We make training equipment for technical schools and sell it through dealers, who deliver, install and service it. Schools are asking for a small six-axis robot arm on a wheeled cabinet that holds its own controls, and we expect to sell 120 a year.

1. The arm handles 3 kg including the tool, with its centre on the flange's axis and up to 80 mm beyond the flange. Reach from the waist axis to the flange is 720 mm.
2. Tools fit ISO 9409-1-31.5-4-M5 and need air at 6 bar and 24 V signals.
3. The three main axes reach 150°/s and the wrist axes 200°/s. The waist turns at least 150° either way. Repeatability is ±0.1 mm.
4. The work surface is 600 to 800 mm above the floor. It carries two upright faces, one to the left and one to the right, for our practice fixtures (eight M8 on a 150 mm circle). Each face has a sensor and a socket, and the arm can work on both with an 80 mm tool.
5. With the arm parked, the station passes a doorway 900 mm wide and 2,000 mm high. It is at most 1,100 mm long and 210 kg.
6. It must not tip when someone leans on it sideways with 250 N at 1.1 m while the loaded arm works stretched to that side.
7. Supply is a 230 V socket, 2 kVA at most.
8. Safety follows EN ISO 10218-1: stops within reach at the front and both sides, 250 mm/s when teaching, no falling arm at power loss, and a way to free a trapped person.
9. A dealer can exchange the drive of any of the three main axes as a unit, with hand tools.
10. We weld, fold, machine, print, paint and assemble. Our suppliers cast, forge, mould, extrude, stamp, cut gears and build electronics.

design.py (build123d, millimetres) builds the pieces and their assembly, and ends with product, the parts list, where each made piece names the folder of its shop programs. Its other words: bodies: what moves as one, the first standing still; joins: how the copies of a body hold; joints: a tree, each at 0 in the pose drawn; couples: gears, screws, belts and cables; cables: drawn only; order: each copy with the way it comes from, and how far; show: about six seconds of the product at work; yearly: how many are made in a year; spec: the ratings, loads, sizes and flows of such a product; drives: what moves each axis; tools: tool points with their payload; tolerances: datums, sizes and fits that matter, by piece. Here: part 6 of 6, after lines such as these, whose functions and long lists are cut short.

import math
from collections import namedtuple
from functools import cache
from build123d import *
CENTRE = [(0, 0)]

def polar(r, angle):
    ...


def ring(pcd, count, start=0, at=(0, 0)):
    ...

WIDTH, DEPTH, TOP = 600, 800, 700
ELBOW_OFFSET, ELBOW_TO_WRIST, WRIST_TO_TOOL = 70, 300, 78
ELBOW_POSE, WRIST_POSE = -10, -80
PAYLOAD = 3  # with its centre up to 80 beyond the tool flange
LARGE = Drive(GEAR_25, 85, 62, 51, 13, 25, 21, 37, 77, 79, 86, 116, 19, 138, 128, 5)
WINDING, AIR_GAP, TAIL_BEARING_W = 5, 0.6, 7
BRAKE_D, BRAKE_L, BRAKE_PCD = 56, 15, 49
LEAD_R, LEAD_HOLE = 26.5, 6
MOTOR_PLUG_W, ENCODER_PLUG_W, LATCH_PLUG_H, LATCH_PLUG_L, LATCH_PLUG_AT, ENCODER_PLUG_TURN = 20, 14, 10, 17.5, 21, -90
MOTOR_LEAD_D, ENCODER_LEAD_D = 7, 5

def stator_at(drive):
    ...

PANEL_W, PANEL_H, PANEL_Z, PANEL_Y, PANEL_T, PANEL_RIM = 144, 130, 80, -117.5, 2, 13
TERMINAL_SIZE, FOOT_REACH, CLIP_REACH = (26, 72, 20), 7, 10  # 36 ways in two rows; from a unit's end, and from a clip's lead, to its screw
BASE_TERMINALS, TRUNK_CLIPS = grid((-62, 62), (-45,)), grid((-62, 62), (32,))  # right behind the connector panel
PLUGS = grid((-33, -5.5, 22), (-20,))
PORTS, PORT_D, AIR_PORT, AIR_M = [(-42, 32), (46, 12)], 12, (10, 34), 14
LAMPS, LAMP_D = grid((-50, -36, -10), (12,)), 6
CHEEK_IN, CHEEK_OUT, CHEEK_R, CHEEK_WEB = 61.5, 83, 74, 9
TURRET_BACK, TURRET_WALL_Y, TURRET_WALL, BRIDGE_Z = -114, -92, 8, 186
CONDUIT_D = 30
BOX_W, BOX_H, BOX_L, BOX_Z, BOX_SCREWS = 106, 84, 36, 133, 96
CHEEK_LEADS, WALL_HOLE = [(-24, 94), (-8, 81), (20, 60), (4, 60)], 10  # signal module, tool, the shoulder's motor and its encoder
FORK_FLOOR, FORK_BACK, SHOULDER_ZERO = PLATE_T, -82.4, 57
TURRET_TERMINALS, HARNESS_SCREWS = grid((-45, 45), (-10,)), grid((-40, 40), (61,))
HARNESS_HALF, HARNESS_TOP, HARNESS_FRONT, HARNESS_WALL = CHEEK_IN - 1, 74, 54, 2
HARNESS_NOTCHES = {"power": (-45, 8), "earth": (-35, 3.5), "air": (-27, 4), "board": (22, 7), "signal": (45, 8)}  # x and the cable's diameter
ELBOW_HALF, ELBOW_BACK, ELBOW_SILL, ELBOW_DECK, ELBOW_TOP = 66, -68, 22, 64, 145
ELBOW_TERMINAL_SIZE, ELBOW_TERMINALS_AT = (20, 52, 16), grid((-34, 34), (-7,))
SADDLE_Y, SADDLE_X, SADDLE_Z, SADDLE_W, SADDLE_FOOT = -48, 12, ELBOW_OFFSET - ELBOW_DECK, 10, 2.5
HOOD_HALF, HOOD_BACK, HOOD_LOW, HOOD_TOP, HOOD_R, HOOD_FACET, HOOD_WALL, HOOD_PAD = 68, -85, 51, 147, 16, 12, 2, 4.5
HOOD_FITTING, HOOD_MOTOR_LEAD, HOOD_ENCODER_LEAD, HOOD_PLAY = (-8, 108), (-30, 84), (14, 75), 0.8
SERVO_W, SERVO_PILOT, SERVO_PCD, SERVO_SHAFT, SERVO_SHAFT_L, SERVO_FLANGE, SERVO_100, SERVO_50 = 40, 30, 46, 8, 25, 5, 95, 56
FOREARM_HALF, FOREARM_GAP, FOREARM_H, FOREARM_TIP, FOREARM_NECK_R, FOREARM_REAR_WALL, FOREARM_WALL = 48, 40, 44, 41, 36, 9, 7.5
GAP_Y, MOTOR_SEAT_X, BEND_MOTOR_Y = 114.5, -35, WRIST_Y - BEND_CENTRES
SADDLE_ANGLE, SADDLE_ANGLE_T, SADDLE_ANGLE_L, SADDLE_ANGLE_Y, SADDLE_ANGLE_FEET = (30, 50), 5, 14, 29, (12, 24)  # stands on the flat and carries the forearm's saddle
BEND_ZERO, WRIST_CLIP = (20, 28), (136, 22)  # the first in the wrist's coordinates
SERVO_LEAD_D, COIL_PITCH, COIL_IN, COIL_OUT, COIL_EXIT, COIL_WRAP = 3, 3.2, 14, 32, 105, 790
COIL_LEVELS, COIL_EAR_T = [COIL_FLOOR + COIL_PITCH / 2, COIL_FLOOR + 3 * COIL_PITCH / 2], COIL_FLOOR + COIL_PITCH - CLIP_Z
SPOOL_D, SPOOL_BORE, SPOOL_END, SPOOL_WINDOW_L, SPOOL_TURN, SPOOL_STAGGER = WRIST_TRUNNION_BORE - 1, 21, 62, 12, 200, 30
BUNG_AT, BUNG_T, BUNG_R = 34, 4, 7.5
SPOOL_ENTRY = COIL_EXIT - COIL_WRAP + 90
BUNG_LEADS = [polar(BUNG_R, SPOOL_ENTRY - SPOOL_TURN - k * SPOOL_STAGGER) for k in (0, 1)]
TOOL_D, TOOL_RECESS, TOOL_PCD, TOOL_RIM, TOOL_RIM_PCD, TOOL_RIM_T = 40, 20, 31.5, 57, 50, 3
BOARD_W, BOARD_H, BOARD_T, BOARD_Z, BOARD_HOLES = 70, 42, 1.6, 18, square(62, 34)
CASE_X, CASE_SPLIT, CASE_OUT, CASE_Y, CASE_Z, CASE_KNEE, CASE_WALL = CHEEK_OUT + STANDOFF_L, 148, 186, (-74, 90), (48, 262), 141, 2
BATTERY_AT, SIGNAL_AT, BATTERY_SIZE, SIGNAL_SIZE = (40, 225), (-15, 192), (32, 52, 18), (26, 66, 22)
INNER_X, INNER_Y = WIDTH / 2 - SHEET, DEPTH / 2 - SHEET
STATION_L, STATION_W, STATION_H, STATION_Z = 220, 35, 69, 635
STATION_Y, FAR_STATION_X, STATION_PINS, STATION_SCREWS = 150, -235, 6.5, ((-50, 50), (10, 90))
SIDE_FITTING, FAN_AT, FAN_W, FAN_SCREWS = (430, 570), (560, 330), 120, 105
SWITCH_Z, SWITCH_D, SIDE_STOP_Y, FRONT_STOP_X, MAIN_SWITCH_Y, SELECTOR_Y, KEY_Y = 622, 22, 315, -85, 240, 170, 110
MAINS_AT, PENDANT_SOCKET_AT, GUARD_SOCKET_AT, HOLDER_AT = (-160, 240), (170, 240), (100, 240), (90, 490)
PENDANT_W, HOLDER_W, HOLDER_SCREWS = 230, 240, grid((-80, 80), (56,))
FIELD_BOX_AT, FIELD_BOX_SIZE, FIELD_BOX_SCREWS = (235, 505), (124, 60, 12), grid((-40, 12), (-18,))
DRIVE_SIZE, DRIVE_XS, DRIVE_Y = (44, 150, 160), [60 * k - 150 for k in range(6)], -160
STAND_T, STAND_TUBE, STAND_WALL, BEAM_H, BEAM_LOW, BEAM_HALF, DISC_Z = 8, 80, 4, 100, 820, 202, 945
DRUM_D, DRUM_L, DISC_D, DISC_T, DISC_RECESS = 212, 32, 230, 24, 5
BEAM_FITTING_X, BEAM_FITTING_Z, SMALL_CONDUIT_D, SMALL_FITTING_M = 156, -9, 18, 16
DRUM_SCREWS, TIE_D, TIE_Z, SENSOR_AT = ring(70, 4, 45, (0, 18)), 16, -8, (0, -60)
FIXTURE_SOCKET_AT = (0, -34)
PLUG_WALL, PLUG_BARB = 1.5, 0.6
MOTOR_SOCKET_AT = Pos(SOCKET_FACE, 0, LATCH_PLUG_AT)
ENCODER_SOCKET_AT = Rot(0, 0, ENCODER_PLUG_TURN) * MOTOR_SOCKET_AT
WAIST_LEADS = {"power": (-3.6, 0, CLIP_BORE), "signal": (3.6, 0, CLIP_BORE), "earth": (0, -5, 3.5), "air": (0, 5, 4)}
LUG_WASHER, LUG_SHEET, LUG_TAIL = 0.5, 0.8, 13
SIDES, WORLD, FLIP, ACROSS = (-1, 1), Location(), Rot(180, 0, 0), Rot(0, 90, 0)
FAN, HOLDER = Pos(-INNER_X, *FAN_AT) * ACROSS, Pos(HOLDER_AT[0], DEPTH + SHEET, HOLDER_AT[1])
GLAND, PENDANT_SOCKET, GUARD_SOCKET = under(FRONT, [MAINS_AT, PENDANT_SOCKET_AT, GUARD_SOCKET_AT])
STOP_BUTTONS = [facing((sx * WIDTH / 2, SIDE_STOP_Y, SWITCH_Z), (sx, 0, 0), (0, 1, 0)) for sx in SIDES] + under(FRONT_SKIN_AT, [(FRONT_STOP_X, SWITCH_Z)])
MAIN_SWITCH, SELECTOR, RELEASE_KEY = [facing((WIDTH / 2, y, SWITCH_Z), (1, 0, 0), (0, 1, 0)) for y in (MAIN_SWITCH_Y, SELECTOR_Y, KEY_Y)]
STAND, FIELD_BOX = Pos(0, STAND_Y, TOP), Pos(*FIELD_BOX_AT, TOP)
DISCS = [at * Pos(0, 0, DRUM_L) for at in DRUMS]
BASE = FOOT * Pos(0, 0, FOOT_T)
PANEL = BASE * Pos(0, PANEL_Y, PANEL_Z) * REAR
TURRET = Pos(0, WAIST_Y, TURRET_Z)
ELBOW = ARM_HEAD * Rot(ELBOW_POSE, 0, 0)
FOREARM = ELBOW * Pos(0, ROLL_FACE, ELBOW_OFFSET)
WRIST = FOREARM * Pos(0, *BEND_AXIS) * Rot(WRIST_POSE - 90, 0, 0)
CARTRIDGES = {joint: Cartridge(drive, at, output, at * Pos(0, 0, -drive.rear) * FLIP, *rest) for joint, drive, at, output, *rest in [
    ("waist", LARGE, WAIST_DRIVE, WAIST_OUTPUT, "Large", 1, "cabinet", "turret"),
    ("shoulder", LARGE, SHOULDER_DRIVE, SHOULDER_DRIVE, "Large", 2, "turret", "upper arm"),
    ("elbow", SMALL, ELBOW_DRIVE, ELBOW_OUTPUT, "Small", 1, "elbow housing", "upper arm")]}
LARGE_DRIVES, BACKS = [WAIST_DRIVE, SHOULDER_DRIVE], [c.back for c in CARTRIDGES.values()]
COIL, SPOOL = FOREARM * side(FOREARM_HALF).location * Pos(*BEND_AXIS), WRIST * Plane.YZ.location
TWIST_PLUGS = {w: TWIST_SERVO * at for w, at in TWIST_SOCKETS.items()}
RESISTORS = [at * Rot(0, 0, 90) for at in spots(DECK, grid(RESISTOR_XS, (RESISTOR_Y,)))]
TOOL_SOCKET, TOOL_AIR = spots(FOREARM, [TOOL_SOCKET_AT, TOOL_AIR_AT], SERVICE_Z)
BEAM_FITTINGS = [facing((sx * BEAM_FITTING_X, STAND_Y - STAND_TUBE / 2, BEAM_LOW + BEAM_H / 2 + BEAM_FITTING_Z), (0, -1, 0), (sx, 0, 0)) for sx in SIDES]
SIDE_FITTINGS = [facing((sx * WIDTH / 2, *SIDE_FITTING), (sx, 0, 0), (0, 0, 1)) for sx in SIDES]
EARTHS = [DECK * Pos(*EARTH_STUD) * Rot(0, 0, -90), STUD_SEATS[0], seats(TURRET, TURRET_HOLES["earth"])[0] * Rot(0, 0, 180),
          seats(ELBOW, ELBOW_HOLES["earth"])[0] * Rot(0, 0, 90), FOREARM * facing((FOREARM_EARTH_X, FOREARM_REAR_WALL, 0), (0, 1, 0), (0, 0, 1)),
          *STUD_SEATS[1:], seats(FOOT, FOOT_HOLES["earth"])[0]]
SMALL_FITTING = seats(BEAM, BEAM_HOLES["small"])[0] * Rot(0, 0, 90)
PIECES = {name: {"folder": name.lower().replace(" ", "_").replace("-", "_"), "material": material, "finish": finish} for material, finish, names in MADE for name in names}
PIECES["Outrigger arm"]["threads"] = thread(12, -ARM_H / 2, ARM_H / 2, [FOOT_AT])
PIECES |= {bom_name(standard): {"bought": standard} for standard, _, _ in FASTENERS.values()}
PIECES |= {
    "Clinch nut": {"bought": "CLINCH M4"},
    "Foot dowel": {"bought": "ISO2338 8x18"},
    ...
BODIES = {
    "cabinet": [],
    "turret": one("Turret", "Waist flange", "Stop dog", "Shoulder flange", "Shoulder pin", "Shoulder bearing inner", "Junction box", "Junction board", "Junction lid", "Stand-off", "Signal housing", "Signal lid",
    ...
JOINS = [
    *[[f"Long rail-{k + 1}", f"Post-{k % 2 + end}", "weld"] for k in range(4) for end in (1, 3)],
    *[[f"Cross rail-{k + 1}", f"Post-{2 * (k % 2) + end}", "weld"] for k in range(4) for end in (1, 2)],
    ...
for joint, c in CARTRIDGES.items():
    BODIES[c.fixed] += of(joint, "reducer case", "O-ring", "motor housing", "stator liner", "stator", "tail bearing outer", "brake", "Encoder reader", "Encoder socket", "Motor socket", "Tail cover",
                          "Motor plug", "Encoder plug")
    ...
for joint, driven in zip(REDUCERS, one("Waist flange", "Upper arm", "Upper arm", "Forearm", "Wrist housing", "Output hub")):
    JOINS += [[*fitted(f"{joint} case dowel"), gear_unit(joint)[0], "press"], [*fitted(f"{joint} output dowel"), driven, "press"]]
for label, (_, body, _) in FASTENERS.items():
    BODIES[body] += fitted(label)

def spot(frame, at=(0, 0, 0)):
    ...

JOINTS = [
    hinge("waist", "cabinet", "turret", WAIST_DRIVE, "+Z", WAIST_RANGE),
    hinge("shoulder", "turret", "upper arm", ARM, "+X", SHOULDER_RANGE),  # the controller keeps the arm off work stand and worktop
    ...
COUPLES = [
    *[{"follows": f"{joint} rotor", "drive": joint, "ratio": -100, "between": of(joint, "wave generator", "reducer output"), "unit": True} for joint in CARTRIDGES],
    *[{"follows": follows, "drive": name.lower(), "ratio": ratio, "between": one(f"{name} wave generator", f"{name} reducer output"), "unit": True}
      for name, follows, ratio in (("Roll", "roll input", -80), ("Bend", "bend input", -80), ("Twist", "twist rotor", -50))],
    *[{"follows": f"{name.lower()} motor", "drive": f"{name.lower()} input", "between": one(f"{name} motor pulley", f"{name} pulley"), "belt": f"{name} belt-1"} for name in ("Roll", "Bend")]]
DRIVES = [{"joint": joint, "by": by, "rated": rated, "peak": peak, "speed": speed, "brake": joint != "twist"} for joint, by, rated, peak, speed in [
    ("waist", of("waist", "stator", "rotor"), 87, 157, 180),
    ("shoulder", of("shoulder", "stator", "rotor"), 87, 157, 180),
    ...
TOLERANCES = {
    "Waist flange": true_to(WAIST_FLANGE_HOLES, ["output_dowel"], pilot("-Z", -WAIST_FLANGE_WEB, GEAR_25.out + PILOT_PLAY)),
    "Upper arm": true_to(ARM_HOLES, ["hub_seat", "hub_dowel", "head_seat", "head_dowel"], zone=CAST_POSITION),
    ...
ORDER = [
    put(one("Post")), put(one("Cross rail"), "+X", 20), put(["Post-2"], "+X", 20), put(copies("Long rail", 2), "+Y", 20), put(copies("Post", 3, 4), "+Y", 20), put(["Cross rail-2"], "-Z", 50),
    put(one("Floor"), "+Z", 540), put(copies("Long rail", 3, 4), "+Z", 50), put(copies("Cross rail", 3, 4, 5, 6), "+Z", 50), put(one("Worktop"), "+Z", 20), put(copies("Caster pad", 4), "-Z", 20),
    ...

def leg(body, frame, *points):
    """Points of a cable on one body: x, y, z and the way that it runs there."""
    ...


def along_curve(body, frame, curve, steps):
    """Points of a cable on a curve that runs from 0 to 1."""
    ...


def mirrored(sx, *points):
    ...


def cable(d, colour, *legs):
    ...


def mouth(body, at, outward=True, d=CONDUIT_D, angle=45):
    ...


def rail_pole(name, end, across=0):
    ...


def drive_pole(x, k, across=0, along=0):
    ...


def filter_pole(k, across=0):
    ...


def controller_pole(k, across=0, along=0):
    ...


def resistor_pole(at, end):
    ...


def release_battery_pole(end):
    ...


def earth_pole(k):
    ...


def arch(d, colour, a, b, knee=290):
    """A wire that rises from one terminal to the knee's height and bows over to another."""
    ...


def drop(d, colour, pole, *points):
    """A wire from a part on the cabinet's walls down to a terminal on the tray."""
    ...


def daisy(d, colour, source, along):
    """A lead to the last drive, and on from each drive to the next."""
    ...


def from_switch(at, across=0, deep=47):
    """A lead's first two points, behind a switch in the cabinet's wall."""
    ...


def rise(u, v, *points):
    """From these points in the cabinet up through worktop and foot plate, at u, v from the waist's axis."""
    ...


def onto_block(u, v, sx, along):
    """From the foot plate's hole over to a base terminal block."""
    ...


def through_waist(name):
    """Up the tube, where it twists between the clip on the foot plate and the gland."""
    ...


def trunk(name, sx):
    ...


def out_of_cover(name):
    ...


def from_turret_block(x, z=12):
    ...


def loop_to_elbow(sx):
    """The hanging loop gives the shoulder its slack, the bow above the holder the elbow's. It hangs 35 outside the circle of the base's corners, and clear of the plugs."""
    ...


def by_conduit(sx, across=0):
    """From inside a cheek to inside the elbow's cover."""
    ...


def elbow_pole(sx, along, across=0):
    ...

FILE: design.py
def through_roll(k, sx, from_block=True):
    """One of six leads round the hose, which is the seventh: through the elbow's saddle, the roll tube and the forearm's saddle."""
    (u, v), (x, y), rear = ROLL_BUNDLE[k], ELBOW_TERMINALS_AT[sx > 0], SADDLE_Y - SADDLE_W / 2
    x, z = x + 4 * (k % 3 - 1) + 2 * sx, ELBOW_DECK + (11 if from_block else 24)
    start = (x, y - ELBOW_TERMINAL_SIZE[1] / 2, z, "-Y") if from_block else (sx * 40, y - 10, z + 14, (-0.5 * sx, -1, -0.4))

    def turn(t):
        gone = (1 - math.cos(math.pi * t)) / 2
        return x + (u - x) * gone, rear - abs(x - u) / 2 * math.sin(math.pi * t), z + (ELBOW_OFFSET + v - z) * gone

    return (leg("elbow housing", ELBOW, start) + along_curve("elbow housing", ELBOW, turn, 4) + leg("elbow housing", ELBOW, (u, rear + SADDLE_W, ELBOW_OFFSET + v, "+Y"))
            + leg("forearm", FOREARM, *[(u, SADDLE_ANGLE_Y + way * SADDLE_W / 2, v, "+Y") for way in (-1, 1)]))


def lug(body, k, way="+X"):
    return leg(body, EARTHS[k - 1], (LUG_TAIL, 0, LUG_WASHER + 1.9, way))


def into_plug(body, at):
    return leg(body, at, (LATCH_PLUG_L, 0, 0, "-X"))


def to_wrist(k, plug):
    """Under the forearm's right cover to its clip, round the coil, through the spool and down the wrist's channel to the last motor."""
    x, wrap, (y, z) = FOREARM_HALF + COIL_LEVELS[k], COIL_WRAP - WRIST_POSE + k * SPOOL_STAGGER, BUNG_LEADS[k]

    def coil(t):
        wound = COIL_PITCH * wrap / 360
        return *polar(COIL_IN + wound * (1 - t) + (COIL_OUT - COIL_IN - wound) * (1 - t) ** 3, COIL_EXIT - wrap * t), COIL_LEVELS[k]

    def spool(t):
        angle = SPOOL_ENTRY - k * SPOOL_STAGGER - SPOOL_TURN * math.sin(math.pi * t / 2)
        return *polar(BUNG_R + (COIL_IN - BUNG_R) * (1 - t) ** 3 * (1 + 2 * t), angle), x - (x - BUNG_AT - BUNG_T) * t ** 2

    run = [(10, 49 + 3 * k, 5, (1, 0.7, 0.1)), (42, 57 + 3 * k, 18, (1, 0.4, 0.7)), (x, 82, WRIST_CLIP[1] + 3, "+Y"), *[(x, WRIST_CLIP[0] + u, WRIST_CLIP[1], "+Y") for u in (-5, 5)]]
    aside = (WRIST.inverse() * plug).position.Y
    down = [(BUNG_AT, y, z, "-X"), (25.5, 0.22 * aside, -11, (-0.9, 0.01 * aside, -1)), (23, 0.4 * aside, -23.5, (0.3, 0.025 * aside, -1)), (20.3, 0.83 * aside, -35, (-1, 0.05 * aside, -0.9))]
    return (leg("forearm", FOREARM, *run) + along_curve("forearm", COIL, coil, 30) + along_curve("wrist", SPOOL, spool, 8)[1:]
            + leg("wrist", WRIST, *down) + into_plug("wrist", plug))


def to_stand(sx):
    return mouth("cabinet", SIDE_FITTINGS[sx > 0], angle=90) + leg("cabinet", WORLD, *mirrored(sx, (332, 430, 725, "+Z"), (275, 500, 840, (-1, 0.8, 0.45)))) + mouth("cabinet", BEAM_FITTINGS[sx > 0], False)


def to_field_box():
    return (mouth("cabinet", SMALL_FITTING, d=SMALL_CONDUIT_D) + leg("cabinet", WORLD, (255, 715, 825, (1, -0.6, -0.4)), (292, 610, 785, (0, -1, -0.3)))
            + leg("cabinet", FIELD_BOX, (44, 10, FIELD_BOX_SIZE[2] + 10, "-Z")))


def phase(c, colour, y):
    """One of a frameless motor's three wires, from the winding to its socket."""
    back = -stator_at(c.drive) - c.drive.stack - WINDING
    start = (LEAD_R + 6.5, y, back + 1.5, "-X") if c.drive is LARGE else (LEAD_R + 1, y, back + 1, "-Z")
    return cable(1.3, colour, leg(c.fixed, c.at, start, (LEAD_R, y, -c.drive.wall - 2, "-Z"), (LEAD_R - 1.3, y, -c.drive.rear - BRAKE_L - 0.5, "-Z")))


def brake_lead(c, r):
    """One of a brake coil's two wires: from the brake's back, between its screw and the motor's socket, to the side of the encoder's socket."""
    end = ((ENCODER_PLUG_W + 1) / 2, 1 - r, LATCH_PLUG_AT + LATCH_PLUG_H / 2 - PLUG_WALL, "-X")
    return cable(BRAKE_LEAD_D, "blue", leg(c.fixed, c.back, (*polar(r, BRAKE_LEAD_ANGLE), BRAKE_L, "+Z"), end))

def board_pole(x, z):
    return [(x, TURRET_WALL_Y - BOARD_Z, BOX_Z + z, "+Y"), (x, TURRET_WALL_Y + 4, BOX_Z + z, "+Y")]


EARTH, EARTH_D, TOOL_LEAD_D = "green-yellow", WAIST_LEADS["earth"][2], 3.5
BRAKE_LEAD_D, BRAKE_LEAD_RS, BRAKE_LEAD_ANGLE = 1.2, (24, 26), -47.5
ROLL_BUNDLE = ring(7.5, 6, 30) + CENTRE
MOTOR_PLUGS, ENCODER_PLUGS = [[back * at for back in BACKS] for at in (MOTOR_SOCKET_AT, ENCODER_SOCKET_AT)]
# Rails: 230 V 10 A from the plug by main switch, breaker and filter; through both contactors to the power stages of the six servo drives (400 W, 8.5 A peak each).
#   24 V 10 A from the power supply, which lies before the contactors, to the fuse block: 4 A controller (with pendant, button boxes, lamps, sensors and fixtures), 4 A safety relay
#   (with contactor coils and brakes), 4 A for the drives' logic (red, 0.4 A each), 2 A arm (signal module and tool), 1 A fan, 1 A release battery. So drives, bus and encoders
#   (5 V 0.2 A from each drive's logic) stay on whatever the safety relay does. 3.6 V from the battery in the signal housing keeps the encoders' turn counts.
# Braking: the choppers of waist, shoulder and elbow each feed a resistor, whose thermal switch stops its drive. At 385 V it takes 1.5 kW; the worst move gives back 47 J, at 215 W at most.
#   The wrist's axes give back under 8 J, which their drives' capacitors take.
# Safety relay: its first group of outputs holds both contactors, and only the stop buttons, three in series with the pendant's, open it. The second group is the safe torque off chain (yellow)
#   and the 24 V of all five brakes (blue, 0.25 A each). It opens with the first, when the pendant's mode key is turned, and with the one device that this key selects:
#   in teach the enabling switch, whatever the guard does (the controller then keeps to 250 mm/s); in automatic the guard, so that there is no automatic mode without one.
#   In automatic, reset and start come only from the keys outside the guard, by the guard socket; in teach only from the pendant. The button boxes, which the arm can reach, start nothing.
# Brake release: its 24 V come from a battery of its own, which the fuse block charges, so that it also works without mains.
#   They pass a break contact of the safety relay, so they are there only while the drives' torque is off; then the key switch, which springs back, and the selector,
#   which feeds one brake of the five at the base's right terminal block. The drives' brake relays are open then. The link must be held up before its brake is lifted.
# Drives 1 to 6 (waist, shoulder, elbow, roll, bend, twist) each send a screened motor cable (orange) and an encoder and brake cable (green) into the base.
#   Of each pair of terminal blocks the left takes 230 V and earth, the right 24 V and less. Base: 30 and 34 of 36 ways; turret: 21 and 32 of 36; elbow: 19 and 21 of 24.
#   Two trunks of loose cores in screened sleeves pass the waist: 15 phases of 1.3 across, and 30 cores for encoders, brakes, 24 V and bus. They part only under the harness cover.
#   Elbow, roll, bend, twist: a motor cable in the left conduit, an encoder and brake cable in the right. Every motor has its own lead from a left block, and its encoder one from a right.
#   In a cartridge, two of the encoder socket's eight poles go on to the brake's coil (blue, 0.25 mm2); the other six are the encoder's supply, data and battery.
#   What passes the roll has no jackets either: torsion cores, 1.3 across at most, lie greased and loose in braided sleeves, 11 across in a way of 13.4. A full turn of the roll to one side,
#   over the 187 between the saddles, shears a core by 1.1 %, as 180 degrees a metre do a cable 7 across, and takes 0.6 of the 3 of slack that it is laid with.
#   The junction board clamps all five brake coils, the waist's by a core of the trunk, and hands 24 V and bus to the signal module, whose lead ends on the forearm's tool socket.
#   An air hose runs from base to forearm.
# Button boxes, field box (with the work stand's sensors), fixture sockets and all that is on the base's panel end on the controller.
# Earth: 2.5 mm2 from the mains cord to the earth bar, and from there one wire each to frame, door, tray, front panel, foot plate, terminal row and arm. In the arm it runs
#   through the left terminal blocks, with one wire to each lug on turret, elbow housing and forearm; every motor has its earth core. Motor housings and tail covers meet on faces that are masked from paint.
# The mains cord and the pendant's are drawn short, and the conduits smooth
CABLES = [
    cable(9, "black", leg("cabinet", Pos(MAINS_AT[0], DEPTH, 0), (0, 300, 18.5, "-Y"), (0, 200, 24, (0, -1, 0.35)), (0, 115, 150, (0, -0.25, 1)), (0, 28, MAINS_AT[1], "-Y"), (0, -15, MAINS_AT[1], "-Y")),
          leg("cabinet", WORLD, (-140, 700, 380, (0.3, -0.3, 1)), (90, 330, 600, (1, -1, 0.1))), leg("cabinet", MAIN_SWITCH, (5, 0, -75, "+Z"), (5, 0, -50, "+Z"))),
    drop(7, "black", rail_pole("Breaker", 1), *from_switch(MAIN_SWITCH, -5, 50), (20, 330, 540, (-1, 0.8, -0.6))),
    drop(EARTH_D, EARTH, earth_pole(7), (MAINS_AT[0] + 2, DEPTH - 8, MAINS_AT[1], "-Y"), (-90, 700, 290, (1, -1, 0))),
    *[cable(EARTH_D, EARTH, leg("cabinet", WORLD, (*earth_pole(way), "+Z"), (*earth_pole(way)[:2], 240, "+Z"), *points), lug("cabinet", k, "-X")) for way, k, points in [
        (6, 2, [(-60, 720, 310, (-0.4, 1, 0)), (-88, 778, 290, "+Y")]),
        (5, 6, [(-130, 670, 300, (-1, 0.6, 0)), (-235, 725, 262, (-0.6, 1, -0.1))]),
        (4, 7, [(-130, 545, 330, (-1, -0.5, 0)), (-238, 380, 230, "-Y"), (-238, 150, 215, "-Y"), (-170, 70, 235, (0.5, -1, 0.3))]),
        (3, 1, [(-45, 580, 262, "-X"), (-65, 580, 215, "-Z")])]],
    arch(EARTH_D, EARTH, earth_pole(0), rail_pole("Terminal row", 1, 14)),
    cable(EARTH_D, EARTH, rise(-30, 10, (*earth_pole(2), "+Z"), (-28, 480, 480, (0, -1, 0.8))), leg("cabinet", BASE, (-48, 10, 22, "-X")), lug("cabinet", 8, "-X")),
    cable(EARTH_D, EARTH, rise(-10, 30, (*earth_pole(1), "+Z"), (-18, 470, 470, (0, -1, 0.8))), leg("cabinet", BASE, (-22, 10, 62, (0.2, -0.6, 1))), through_waist("earth"),
          leg("turret", TURRET, (-15, -22, 54, (-1, -0.8, 0)), (-32, -26, 46, "-X"))),
    cable(EARTH_D, EARTH, leg("turret", TURRET, (-32, -40, 44, "+X"), (-22, -50, 42, "-Y"), (-26, -60, 37, (0.3, -1, -0.3))), lug("turret", 3, "-X")),
    cable(EARTH_D, EARTH, from_turret_block(HARNESS_NOTCHES["earth"][0]), out_of_cover("earth"), leg("turret", TURRET, (-46, -70, 104, (-1, 0.5, 0.4))), by_conduit(-1, 4),
          leg("elbow housing", ELBOW, (*elbow_pole(-1, 18), "-Z"))),
    cable(EARTH_D, EARTH, leg("elbow housing", ELBOW, (ELBOW_TERMINALS_AT[0][0] - ELBOW_TERMINAL_SIZE[0] / 2, 12, ELBOW_DECK + 8, (-1, -0.8, 0))), lug("elbow housing", 4, "-X")),
    cable(EARTH_D, EARTH, through_roll(3, -1), leg("forearm", FOREARM, (-12, 48, -2, (-1, 0.5, 0.1)), (-29, 49, 12, (-0.4, -0.5, 1)), (-32, 22, 28, (0.1, -1, -0.4))), lug("forearm", 5, "-X")),
    arch(7, "black", rail_pole("Breaker", -1), filter_pole(0)),
    arch(7, "black", filter_pole(1, -8), rail_pole("Contactor", 1)),
    arch(7, "black", rail_pole("Contactor", -1), rail_pole("Second contactor", 1)),
    arch(7, "black", rail_pole("Second contactor", -1), rail_pole("Terminal row", 1)),
    arch(6, "black", filter_pole(1, 8), rail_pole("Power supply", 1)),
    *[arch(6, "black", rail_pole("Terminal row", -1, 7 * k - 17.5), drive_pole(x, 2)) for k, x in enumerate(DRIVE_XS)],
    arch(5, "blue", rail_pole("Power supply", -1), rail_pole("Fuse block", -1)),
    arch(4, "blue", rail_pole("Fuse block", 1, 12.5), controller_pole(0, 32)),
    arch(4, "blue", rail_pole("Fuse block", 1, -12.5), rail_pole("Safety relay", 1, 18.5), 310),
    arch(4, "blue", rail_pole("Fuse block", 1, -7.5), release_battery_pole(-1)),
    arch(4, "blue", release_battery_pole(1), rail_pole("Safety relay", 1, 13.5)),
    drop(4, "blue", rail_pole("Fuse block", 1, -2.5), (25 - INNER_X, FAN_AT[0] - 56, FAN_AT[1] + 40, "+X"), (-60, 480, 420, (1, -0.1, 0))),
    cable(4, "blue", rise(30, 10, (*rail_pole("Fuse block", 1, 2.5), "+Z"), (36, 400, 500, (0, -1, 1))), onto_block(30, 10, 1, 26)),
    *daisy(4, "red", rail_pole("Fuse block", 1, 7.5), 12),
    *[arch(d, colour, drive_pole(x, 0, -7.5 * end, -11), resistor_pole(at, end)) for x, at in zip(DRIVE_XS, RESISTORS) for d, colour, end in ((5, "black", 1), (3, "white", -1))],
    *[arch(4, "blue", rail_pole("Safety relay", -1, x), rail_pole(name, 1, 15)) for name, x in (("Contactor", -18), ("Second contactor", -12))],
    *daisy(4, "blue", rail_pole("Safety relay", -1, 18), -12),
    *daisy(4, "yellow", rail_pole("Safety relay", -1, 12), 4),
    *daisy(5, "violet", controller_pole(0, 22), -4),
    arch(4, "yellow", rail_pole("Safety relay", 1, 8), controller_pole(0, 12)),
    drop(4, "blue", rail_pole("Safety relay", -1, 6), *from_switch(RELEASE_KEY, -4, 45), (90, 260, 520, (-0.7, 1, -0.4))),
    cable(4, "blue", leg("cabinet", WORLD, *from_switch(RELEASE_KEY, 4, 45), (218, (KEY_Y + SELECTOR_Y) / 2, SWITCH_Z, "+Y")), leg("cabinet", SELECTOR, (-4, 0, -60, "+Z"), (-4, 0, -45, "+Z"))),
    cable(5, "blue", rise(30, 0, *from_switch(SELECTOR, 4, 45), (90, 255, 570, (-1, 0.5, 0))), onto_block(30, 0, 1, 20)),
    drop(5, "yellow", rail_pole("Safety relay", -1, -6), *from_switch(STOP_BUTTONS[0]), (-110, 350, 520, (1, 0.4, -1))),
    drop(5, "yellow", rail_pole("Safety relay", -1), *from_switch(STOP_BUTTONS[1]), (100, 350, 520, (-1, 0.4, -1))),
    drop(5, "yellow", rail_pole("Safety relay", 1, -18), *from_switch(STOP_BUTTONS[2]), (-50, 560, 500, (0.3, -1, -0.9))),
    drop(5, "yellow", rail_pole("Safety relay", 1, -12), (GUARD_SOCKET_AT[0] - 4, DEPTH - 14.5, GUARD_SOCKET_AT[1], "-Y"), (85, 715, 310, (-0.2, -0.3, 1)), (30, 580, 420, (-0.4, -1, 0))),  # guard and reset
    drop(4, "grey", controller_pole(2, 19), (GUARD_SOCKET_AT[0] + 4, DEPTH - 14.5, GUARD_SOCKET_AT[1], "-Y"), (105, 725, 295, (0, -0.1, 1)), (108, 675, 350, "-Y")),  # start
    *[drop(5, "yellow", rail_pole("Safety relay", 1, x), (PENDANT_SOCKET_AT[0] - 4, DEPTH - 14.5, PENDANT_SOCKET_AT[1] + z, "-Y"), (150, 715 - 2 * z, 310, (-0.2, -0.3, 1)), (76 + x, 580, 410, (-0.5, -1, 0)))
      for x, z in ((-6, 3), (0, -3))],  # stop button and enabling switch; mode key and reset
    drop(5, "grey", controller_pole(2, 25), (PENDANT_SOCKET_AT[0] + 4, DEPTH - 14.5, PENDANT_SOCKET_AT[1], "-Y"), (165, 725, 295, (-0.1, -0.1, 1)), (142, 675, 350, (-0.5, -1, 0))),
    cable(7, "black", leg("cabinet", HOLDER, (PENDANT_W / 2, 25, 70, "+X"), (165, 40, 10, "-Z"), (135, 75, -200, (-0.2, 0.1, -1))), leg("cabinet", PENDANT_SOCKET, (0, 0, 11, "-Z"))),
    drop(5, "grey", controller_pole(1, -32), (-WIDTH / 2, STATION_Y, STATION_Z + STATION_PINS, "+X"), (-245, STATION_Y, STATION_Z + STATION_PINS - 2, (1, 0, -0.1)), (-72, 380, 560, (0.6, 1, -0.4))),
    drop(5, "grey", controller_pole(2, -28), (FAR_STATION_X + 50, DEPTH, STATION_Z + STATION_PINS, "-Y"), (FAR_STATION_X + 50, DEPTH - 50, STATION_Z + STATION_PINS - 2, (0, -1, -0.1)), (-20, 650, 520, (1, -0.4, -1))),
    drop(6, "grey", controller_pole(2, 12), (*FIELD_BOX_AT, TOP, "-Z"), (*FIELD_BOX_AT, 620, "-Z")),
    *[cable(7, "grey", leg("cabinet", WORLD, (*controller_pole(2, 5 * sx - 8), "+Z"), *mirrored(sx, (150, 500, 520, (1, -0.7, 0.7)), (WIDTH / 2 - 12, *SIDE_FITTING, "+X"))), to_stand(sx),
            leg("cabinet", BEAM_FITTINGS[sx > 0], (0, 0, -12, "-Z")),
            leg("cabinet", DISCS[sx > 0], (0, SENSOR_AT[1] + 4, -DRUM_L - STAND_T, "+Z"), (0, SENSOR_AT[1] + 6, 6 - DRUM_L, (0, 0.4, 1)), (*FIXTURE_SOCKET_AT, DISC_T - DISC_RECESS - 14, "+Z"))) for sx in SIDES],
    *[cable(4, "grey", leg("cabinet", DISCS[sx > 0], (*SENSOR_AT, DISC_T - DISC_RECESS - 28, "-Z"), (0, SENSOR_AT[1] - 4, -DRUM_L - STAND_T, "-Z")),
            leg("cabinet", SMALL_FITTING, (-60, -20, -45, "+X")) * (sx < 0), leg("cabinet", SMALL_FITTING, (0, 2.2 * sx, -14, "+Z")), to_field_box()) for sx in SIDES],
    *[cable(d, colour, rise(14 * sx, v, (*drive_pole(x, 0, 0, 7 * sx), "+Z")), onto_block(14 * sx, v, sx, v - 6))
      for x in DRIVE_XS for v in [x / 7.5] for d, colour, sx in ((7, "orange", -1), (5, "green", 1))],
    cable(4, "violet", rise(26, 20, (*controller_pole(0, 2), "+Z"), (50, 420, 500, (-0.2, -1, 1))), onto_block(26, 20, 1, 32)),
    *[cable(d, "grey", rise(u, v, (*controller_pole(1, 7 * k - 22), "+Z"), (40 + 3 * k, 420, 520, (-0.3, -1, 0.8))), leg("cabinet", BASE, (u, v, 30, "+Z")), leg("cabinet", PANEL, (*at, -38, "+Z"), (*at, PANEL_T - deep, "+Z")))
      for k, (d, at, deep) in enumerate([(5, at, 14) for at in PLUGS] + [(3, at, 14) for at in PORTS] + [(2, at, 12) for at in LAMPS]) for u, v in [(3 - 6 * (k % 2), 6 * (k // 2) - 32)]],
    cable(MOTOR_LEAD_D, "black", leg("cabinet", BASE, (BASE_TERMINALS[0][0] - TERMINAL_SIZE[0] / 2, BASE_TERMINALS[0][1], 12, "-X"), (-108, -35, 36, (-0.3, 0.4, 1)), (-83, -6, 101, (1, 0.5, 0.9))),
          into_plug("cabinet", MOTOR_PLUGS[0])),
    cable(ENCODER_LEAD_D, "grey", leg("cabinet", BASE, (BASE_TERMINALS[1][0], BASE_TERMINALS[1][1] - 26, TERMINAL_SIZE[2] - 2, "+Z"), (50, -68, 84, (-0.5, 0, 1)), (12, -64, 110, (-1, 0.6, 0.2))),
          into_plug("cabinet", ENCODER_PLUGS[0])),
    trunk("power", -1),
    trunk("signal", 1),
    *[cable(HARNESS_NOTCHES[name][1], "black", from_turret_block(HARNESS_NOTCHES[name][0]), out_of_cover(name), by_conduit(sx, -2), leg("elbow housing", ELBOW, (*elbow_pole(sx, 2), "-Z")))
      for name, sx in (("power", -1), ("signal", 1))],
    cable(MOTOR_LEAD_D, "black", from_turret_block(36), out_of_cover("board"), leg("turret", TURRET, (6, -66, 116, (-0.5, 0.1, 1)), *[(*p[:3], "-Y") for p in board_pole(-9, 11)[::-1]])),
    cable(MOTOR_LEAD_D, "black", leg("turret", TURRET, (TURRET_TERMINALS[0][0], TURRET_TERMINALS[0][1] + TERMINAL_SIZE[1] / 2, FORK_FLOOR + 12, (0.4, 1, 0)), (-17, 45, 47, (1, 0, 0.1)), (20, 33, 58, (1, -0.5, 0.1)),
                                     (HARNESS_HALF, *CHEEK_LEADS[2], "+X"), (CHEEK_OUT - 1, *CHEEK_LEADS[2], "+X"), (105, 27, 70, (0.9, 0.8, 1))), into_plug("turret", MOTOR_PLUGS[1])),
    cable(ENCODER_LEAD_D, "grey", leg("turret", TURRET, (TURRET_TERMINALS[1][0] - 5, -30, FORK_FLOOR + TERMINAL_SIZE[2] - 2, (0.1, 1, 1)), (47, -7, 62, (0.7, 1, 0)),
                                      *[(x, *CHEEK_LEADS[3], "+X") for x in (CHEEK_OUT - 11, CHEEK_OUT - 1)], (101, 2, 71, (0.6, -0.2, 1)), (100, -24, 123, (0.1, -0.3, 1)), (106, -20, 145, (0.6, 0.9, 1))),
          into_plug("turret", ENCODER_PLUGS[1])),
    cable(5, "grey", leg("turret", TURRET, *board_pole(-6, -11), (26, -54, 110, (1, 0.5, -0.4)), (CHEEK_OUT - 12, *CHEEK_LEADS[0], "+X"), (CASE_X + 1, *CHEEK_LEADS[0], "+X"),
                         (CASE_X + 16, CHEEK_LEADS[0][0], 100, (1, 0, 1)), (CASE_X + 20, SIGNAL_AT[0] - 6, SIGNAL_AT[1] - SIGNAL_SIZE[1] / 2, "+Z"))),
    cable(TOOL_LEAD_D, "grey", leg("turret", TURRET, (CASE_X + 24, SIGNAL_AT[0] + 6, SIGNAL_AT[1] - SIGNAL_SIZE[1] / 2, "-Z"), (CASE_X + 22, CHEEK_LEADS[1][0], 102, "-Z"), (CASE_X + 3, *CHEEK_LEADS[1], "-X"),
                         (CHEEK_OUT - 10, *CHEEK_LEADS[1], "-X"), (52, -32, 92, (-0.2, -1, 0.4))), by_conduit(1, 4), through_roll(0, 1, False),
          leg("forearm", FOREARM, (8, 48, 9, (0.7, 0.7, 1))), leg("forearm", TOOL_SOCKET, (0, 0, -12, "+Z"))),
    cable(4, "blue", leg("cabinet", PANEL, (*AIR_PORT, PANEL_T - 12, "-Z")), leg("cabinet", BASE, (10, -60, 80, (0, 0.6, -1)), (4, -20, 62, "+Y")), through_waist("air"),
          leg("turret", TURRET, (-10, -8, 62, (-0.5, -1, 0)), (-24, -56, 56, "-Y")), out_of_cover("air"), leg("turret", TURRET, (-42, -66, 108, (-1, 0.5, 0.3))), by_conduit(-1, 1), through_roll(6, -1, False),
          leg("forearm", FOREARM, (-6, 50, 7, (-0.7, 0.7, 1))), leg("forearm", TOOL_AIR, (0, 0, -12, "+Z"))),
    *[cable(2, colour, leg("turret", TURRET, (CASE_X + 20, SIGNAL_AT[0] + SIGNAL_SIZE[0] / 2, 185 - u, "+Y"), (CASE_X + 20, BATTERY_AT[0] + u, BATTERY_AT[1] - BATTERY_SIZE[0] / 2, "+Z")))
      for colour, u in (("red", -8), ("black", 8))],
    cable(MOTOR_LEAD_D, "black", leg("elbow housing", ELBOW, (*elbow_pole(-1, -20, -5), (0.9, 0, 1)), (-8, -30, 89, (1, 0, -0.1)), (31, -32, 87, "+X"), (HOOD_HALF - 1, *HOOD_MOTOR_LEAD, (1, 0.4, -0.4)),
                                     (82, -10, 67, (0, 1, -0.9))), into_plug("elbow housing", MOTOR_PLUGS[2])),
    cable(ENCODER_LEAD_D, "grey", leg("elbow housing", ELBOW, (ELBOW_TERMINALS_AT[1][0] + ELBOW_TERMINAL_SIZE[0] / 2, *HOOD_ENCODER_LEAD, "+X"), (HOOD_HALF - 1, *HOOD_ENCODER_LEAD, (1, 0.3, -0.1)),
                                      (84, 32, 66, (0.2, 1, -0.7)), (82, 63, 29, (-0.1, 0.4, -1)), (80, 58, 6, (0, -1, -1))), into_plug("elbow housing", ENCODER_PLUGS[2])),
    *[cable(SERVO_LEAD_D, "black", leg("elbow housing", ELBOW, (*elbow_pole(sx, -10), "+Z"), *mirrored(sx, (37, -26, 100, (0, -0.6, 1)), (SERVO_W / 2, -38, 116, "-X")))) for sx in SIDES],
    *[cable(SERVO_LEAD_D, "black", through_roll(k, sx), leg("forearm", FOREARM, (14 + 5 * sx, BEND_MOTOR_Y - SERVO_W / 2, -12, "+Y"))) for k, sx in ((4, -1), (5, 1))],
    *[cable(SERVO_LEAD_D, "black", through_roll(k, sx), to_wrist(sx < 0, TWIST_PLUGS[w])) for k, sx, w in ((2, -1, MOTOR_PLUG_W), (1, 1, ENCODER_PLUG_W))],
    *[phase(c, colour, y) for c in CARTRIDGES.values() for colour, y in (("red", -1.6), ("white", 0), ("black", 1.6))],
    *[brake_lead(c, r) for c in CARTRIDGES.values() for r in BRAKE_LEAD_RS],
    *[cable(CONDUIT_D, "black", loop_to_elbow(sx)) for sx in SIDES],
    *[cable(CONDUIT_D, "black", to_stand(sx)) for sx in SIDES],
    cable(SMALL_CONDUIT_D, "black", to_field_box())]

product = {
    "name": "Six-axis teaching arm on a wheeled controller cabinet",
    "yearly": 120,
    "pieces": PIECES,
    "bodies": BODIES,
    "joins": JOINS,
    "joints": JOINTS,
    "couples": COUPLES,
    "drives": DRIVES,
    "tools": [{"on": "Tool flange-1", "at": spot(WRIST, (0, 0, WRIST_TO_TOOL)), "payload_kg": PAYLOAD}],
    "cables": CABLES,
    "order": ORDER,
    "tolerances": TOLERANCES,
    "show": [
        {"move": {"waist": 48, "shoulder": -35, "elbow": 10, "bend": 35}, "seconds": 1},
        {"move": {"shoulder": -60, "bend": 50, "twist": 90}, "seconds": 0.6},
        {"move": {"shoulder": -35}, "seconds": 0.5},
        {"move": {"waist": 0, "shoulder": -10, "elbow": 30, "roll": 90, "bend": 120}, "seconds": 1.1},
        {"move": {"waist": -48, "shoulder": -35, "elbow": 10, "roll": 0, "bend": 50, "twist": 0}, "seconds": 1.1},
        {"move": {"shoulder": -60, "twist": -100}, "seconds": 0.6},
        {"move": {"shoulder": -35}, "seconds": 0.5},
        {"move": {"waist": 0, "shoulder": 0, "elbow": 0, "bend": 0, "twist": 0}, "seconds": 1}],
    "spec": {"grams": 180000,
             "volts": 230, "watts": 2000, "mates": [["Tool flange-1", f"PCD {TOOL_PCD}"]],
             # The tool's air passes from union to union through the hose; its valve is the tool's
             "flows": [{"of": "air", "bar": 6, "in": spot(PANEL, (*AIR_PORT, PANEL_T + 5)), "out": spot(TOOL_AIR, (0, 0, 5)), "bore": 2.5}]}}
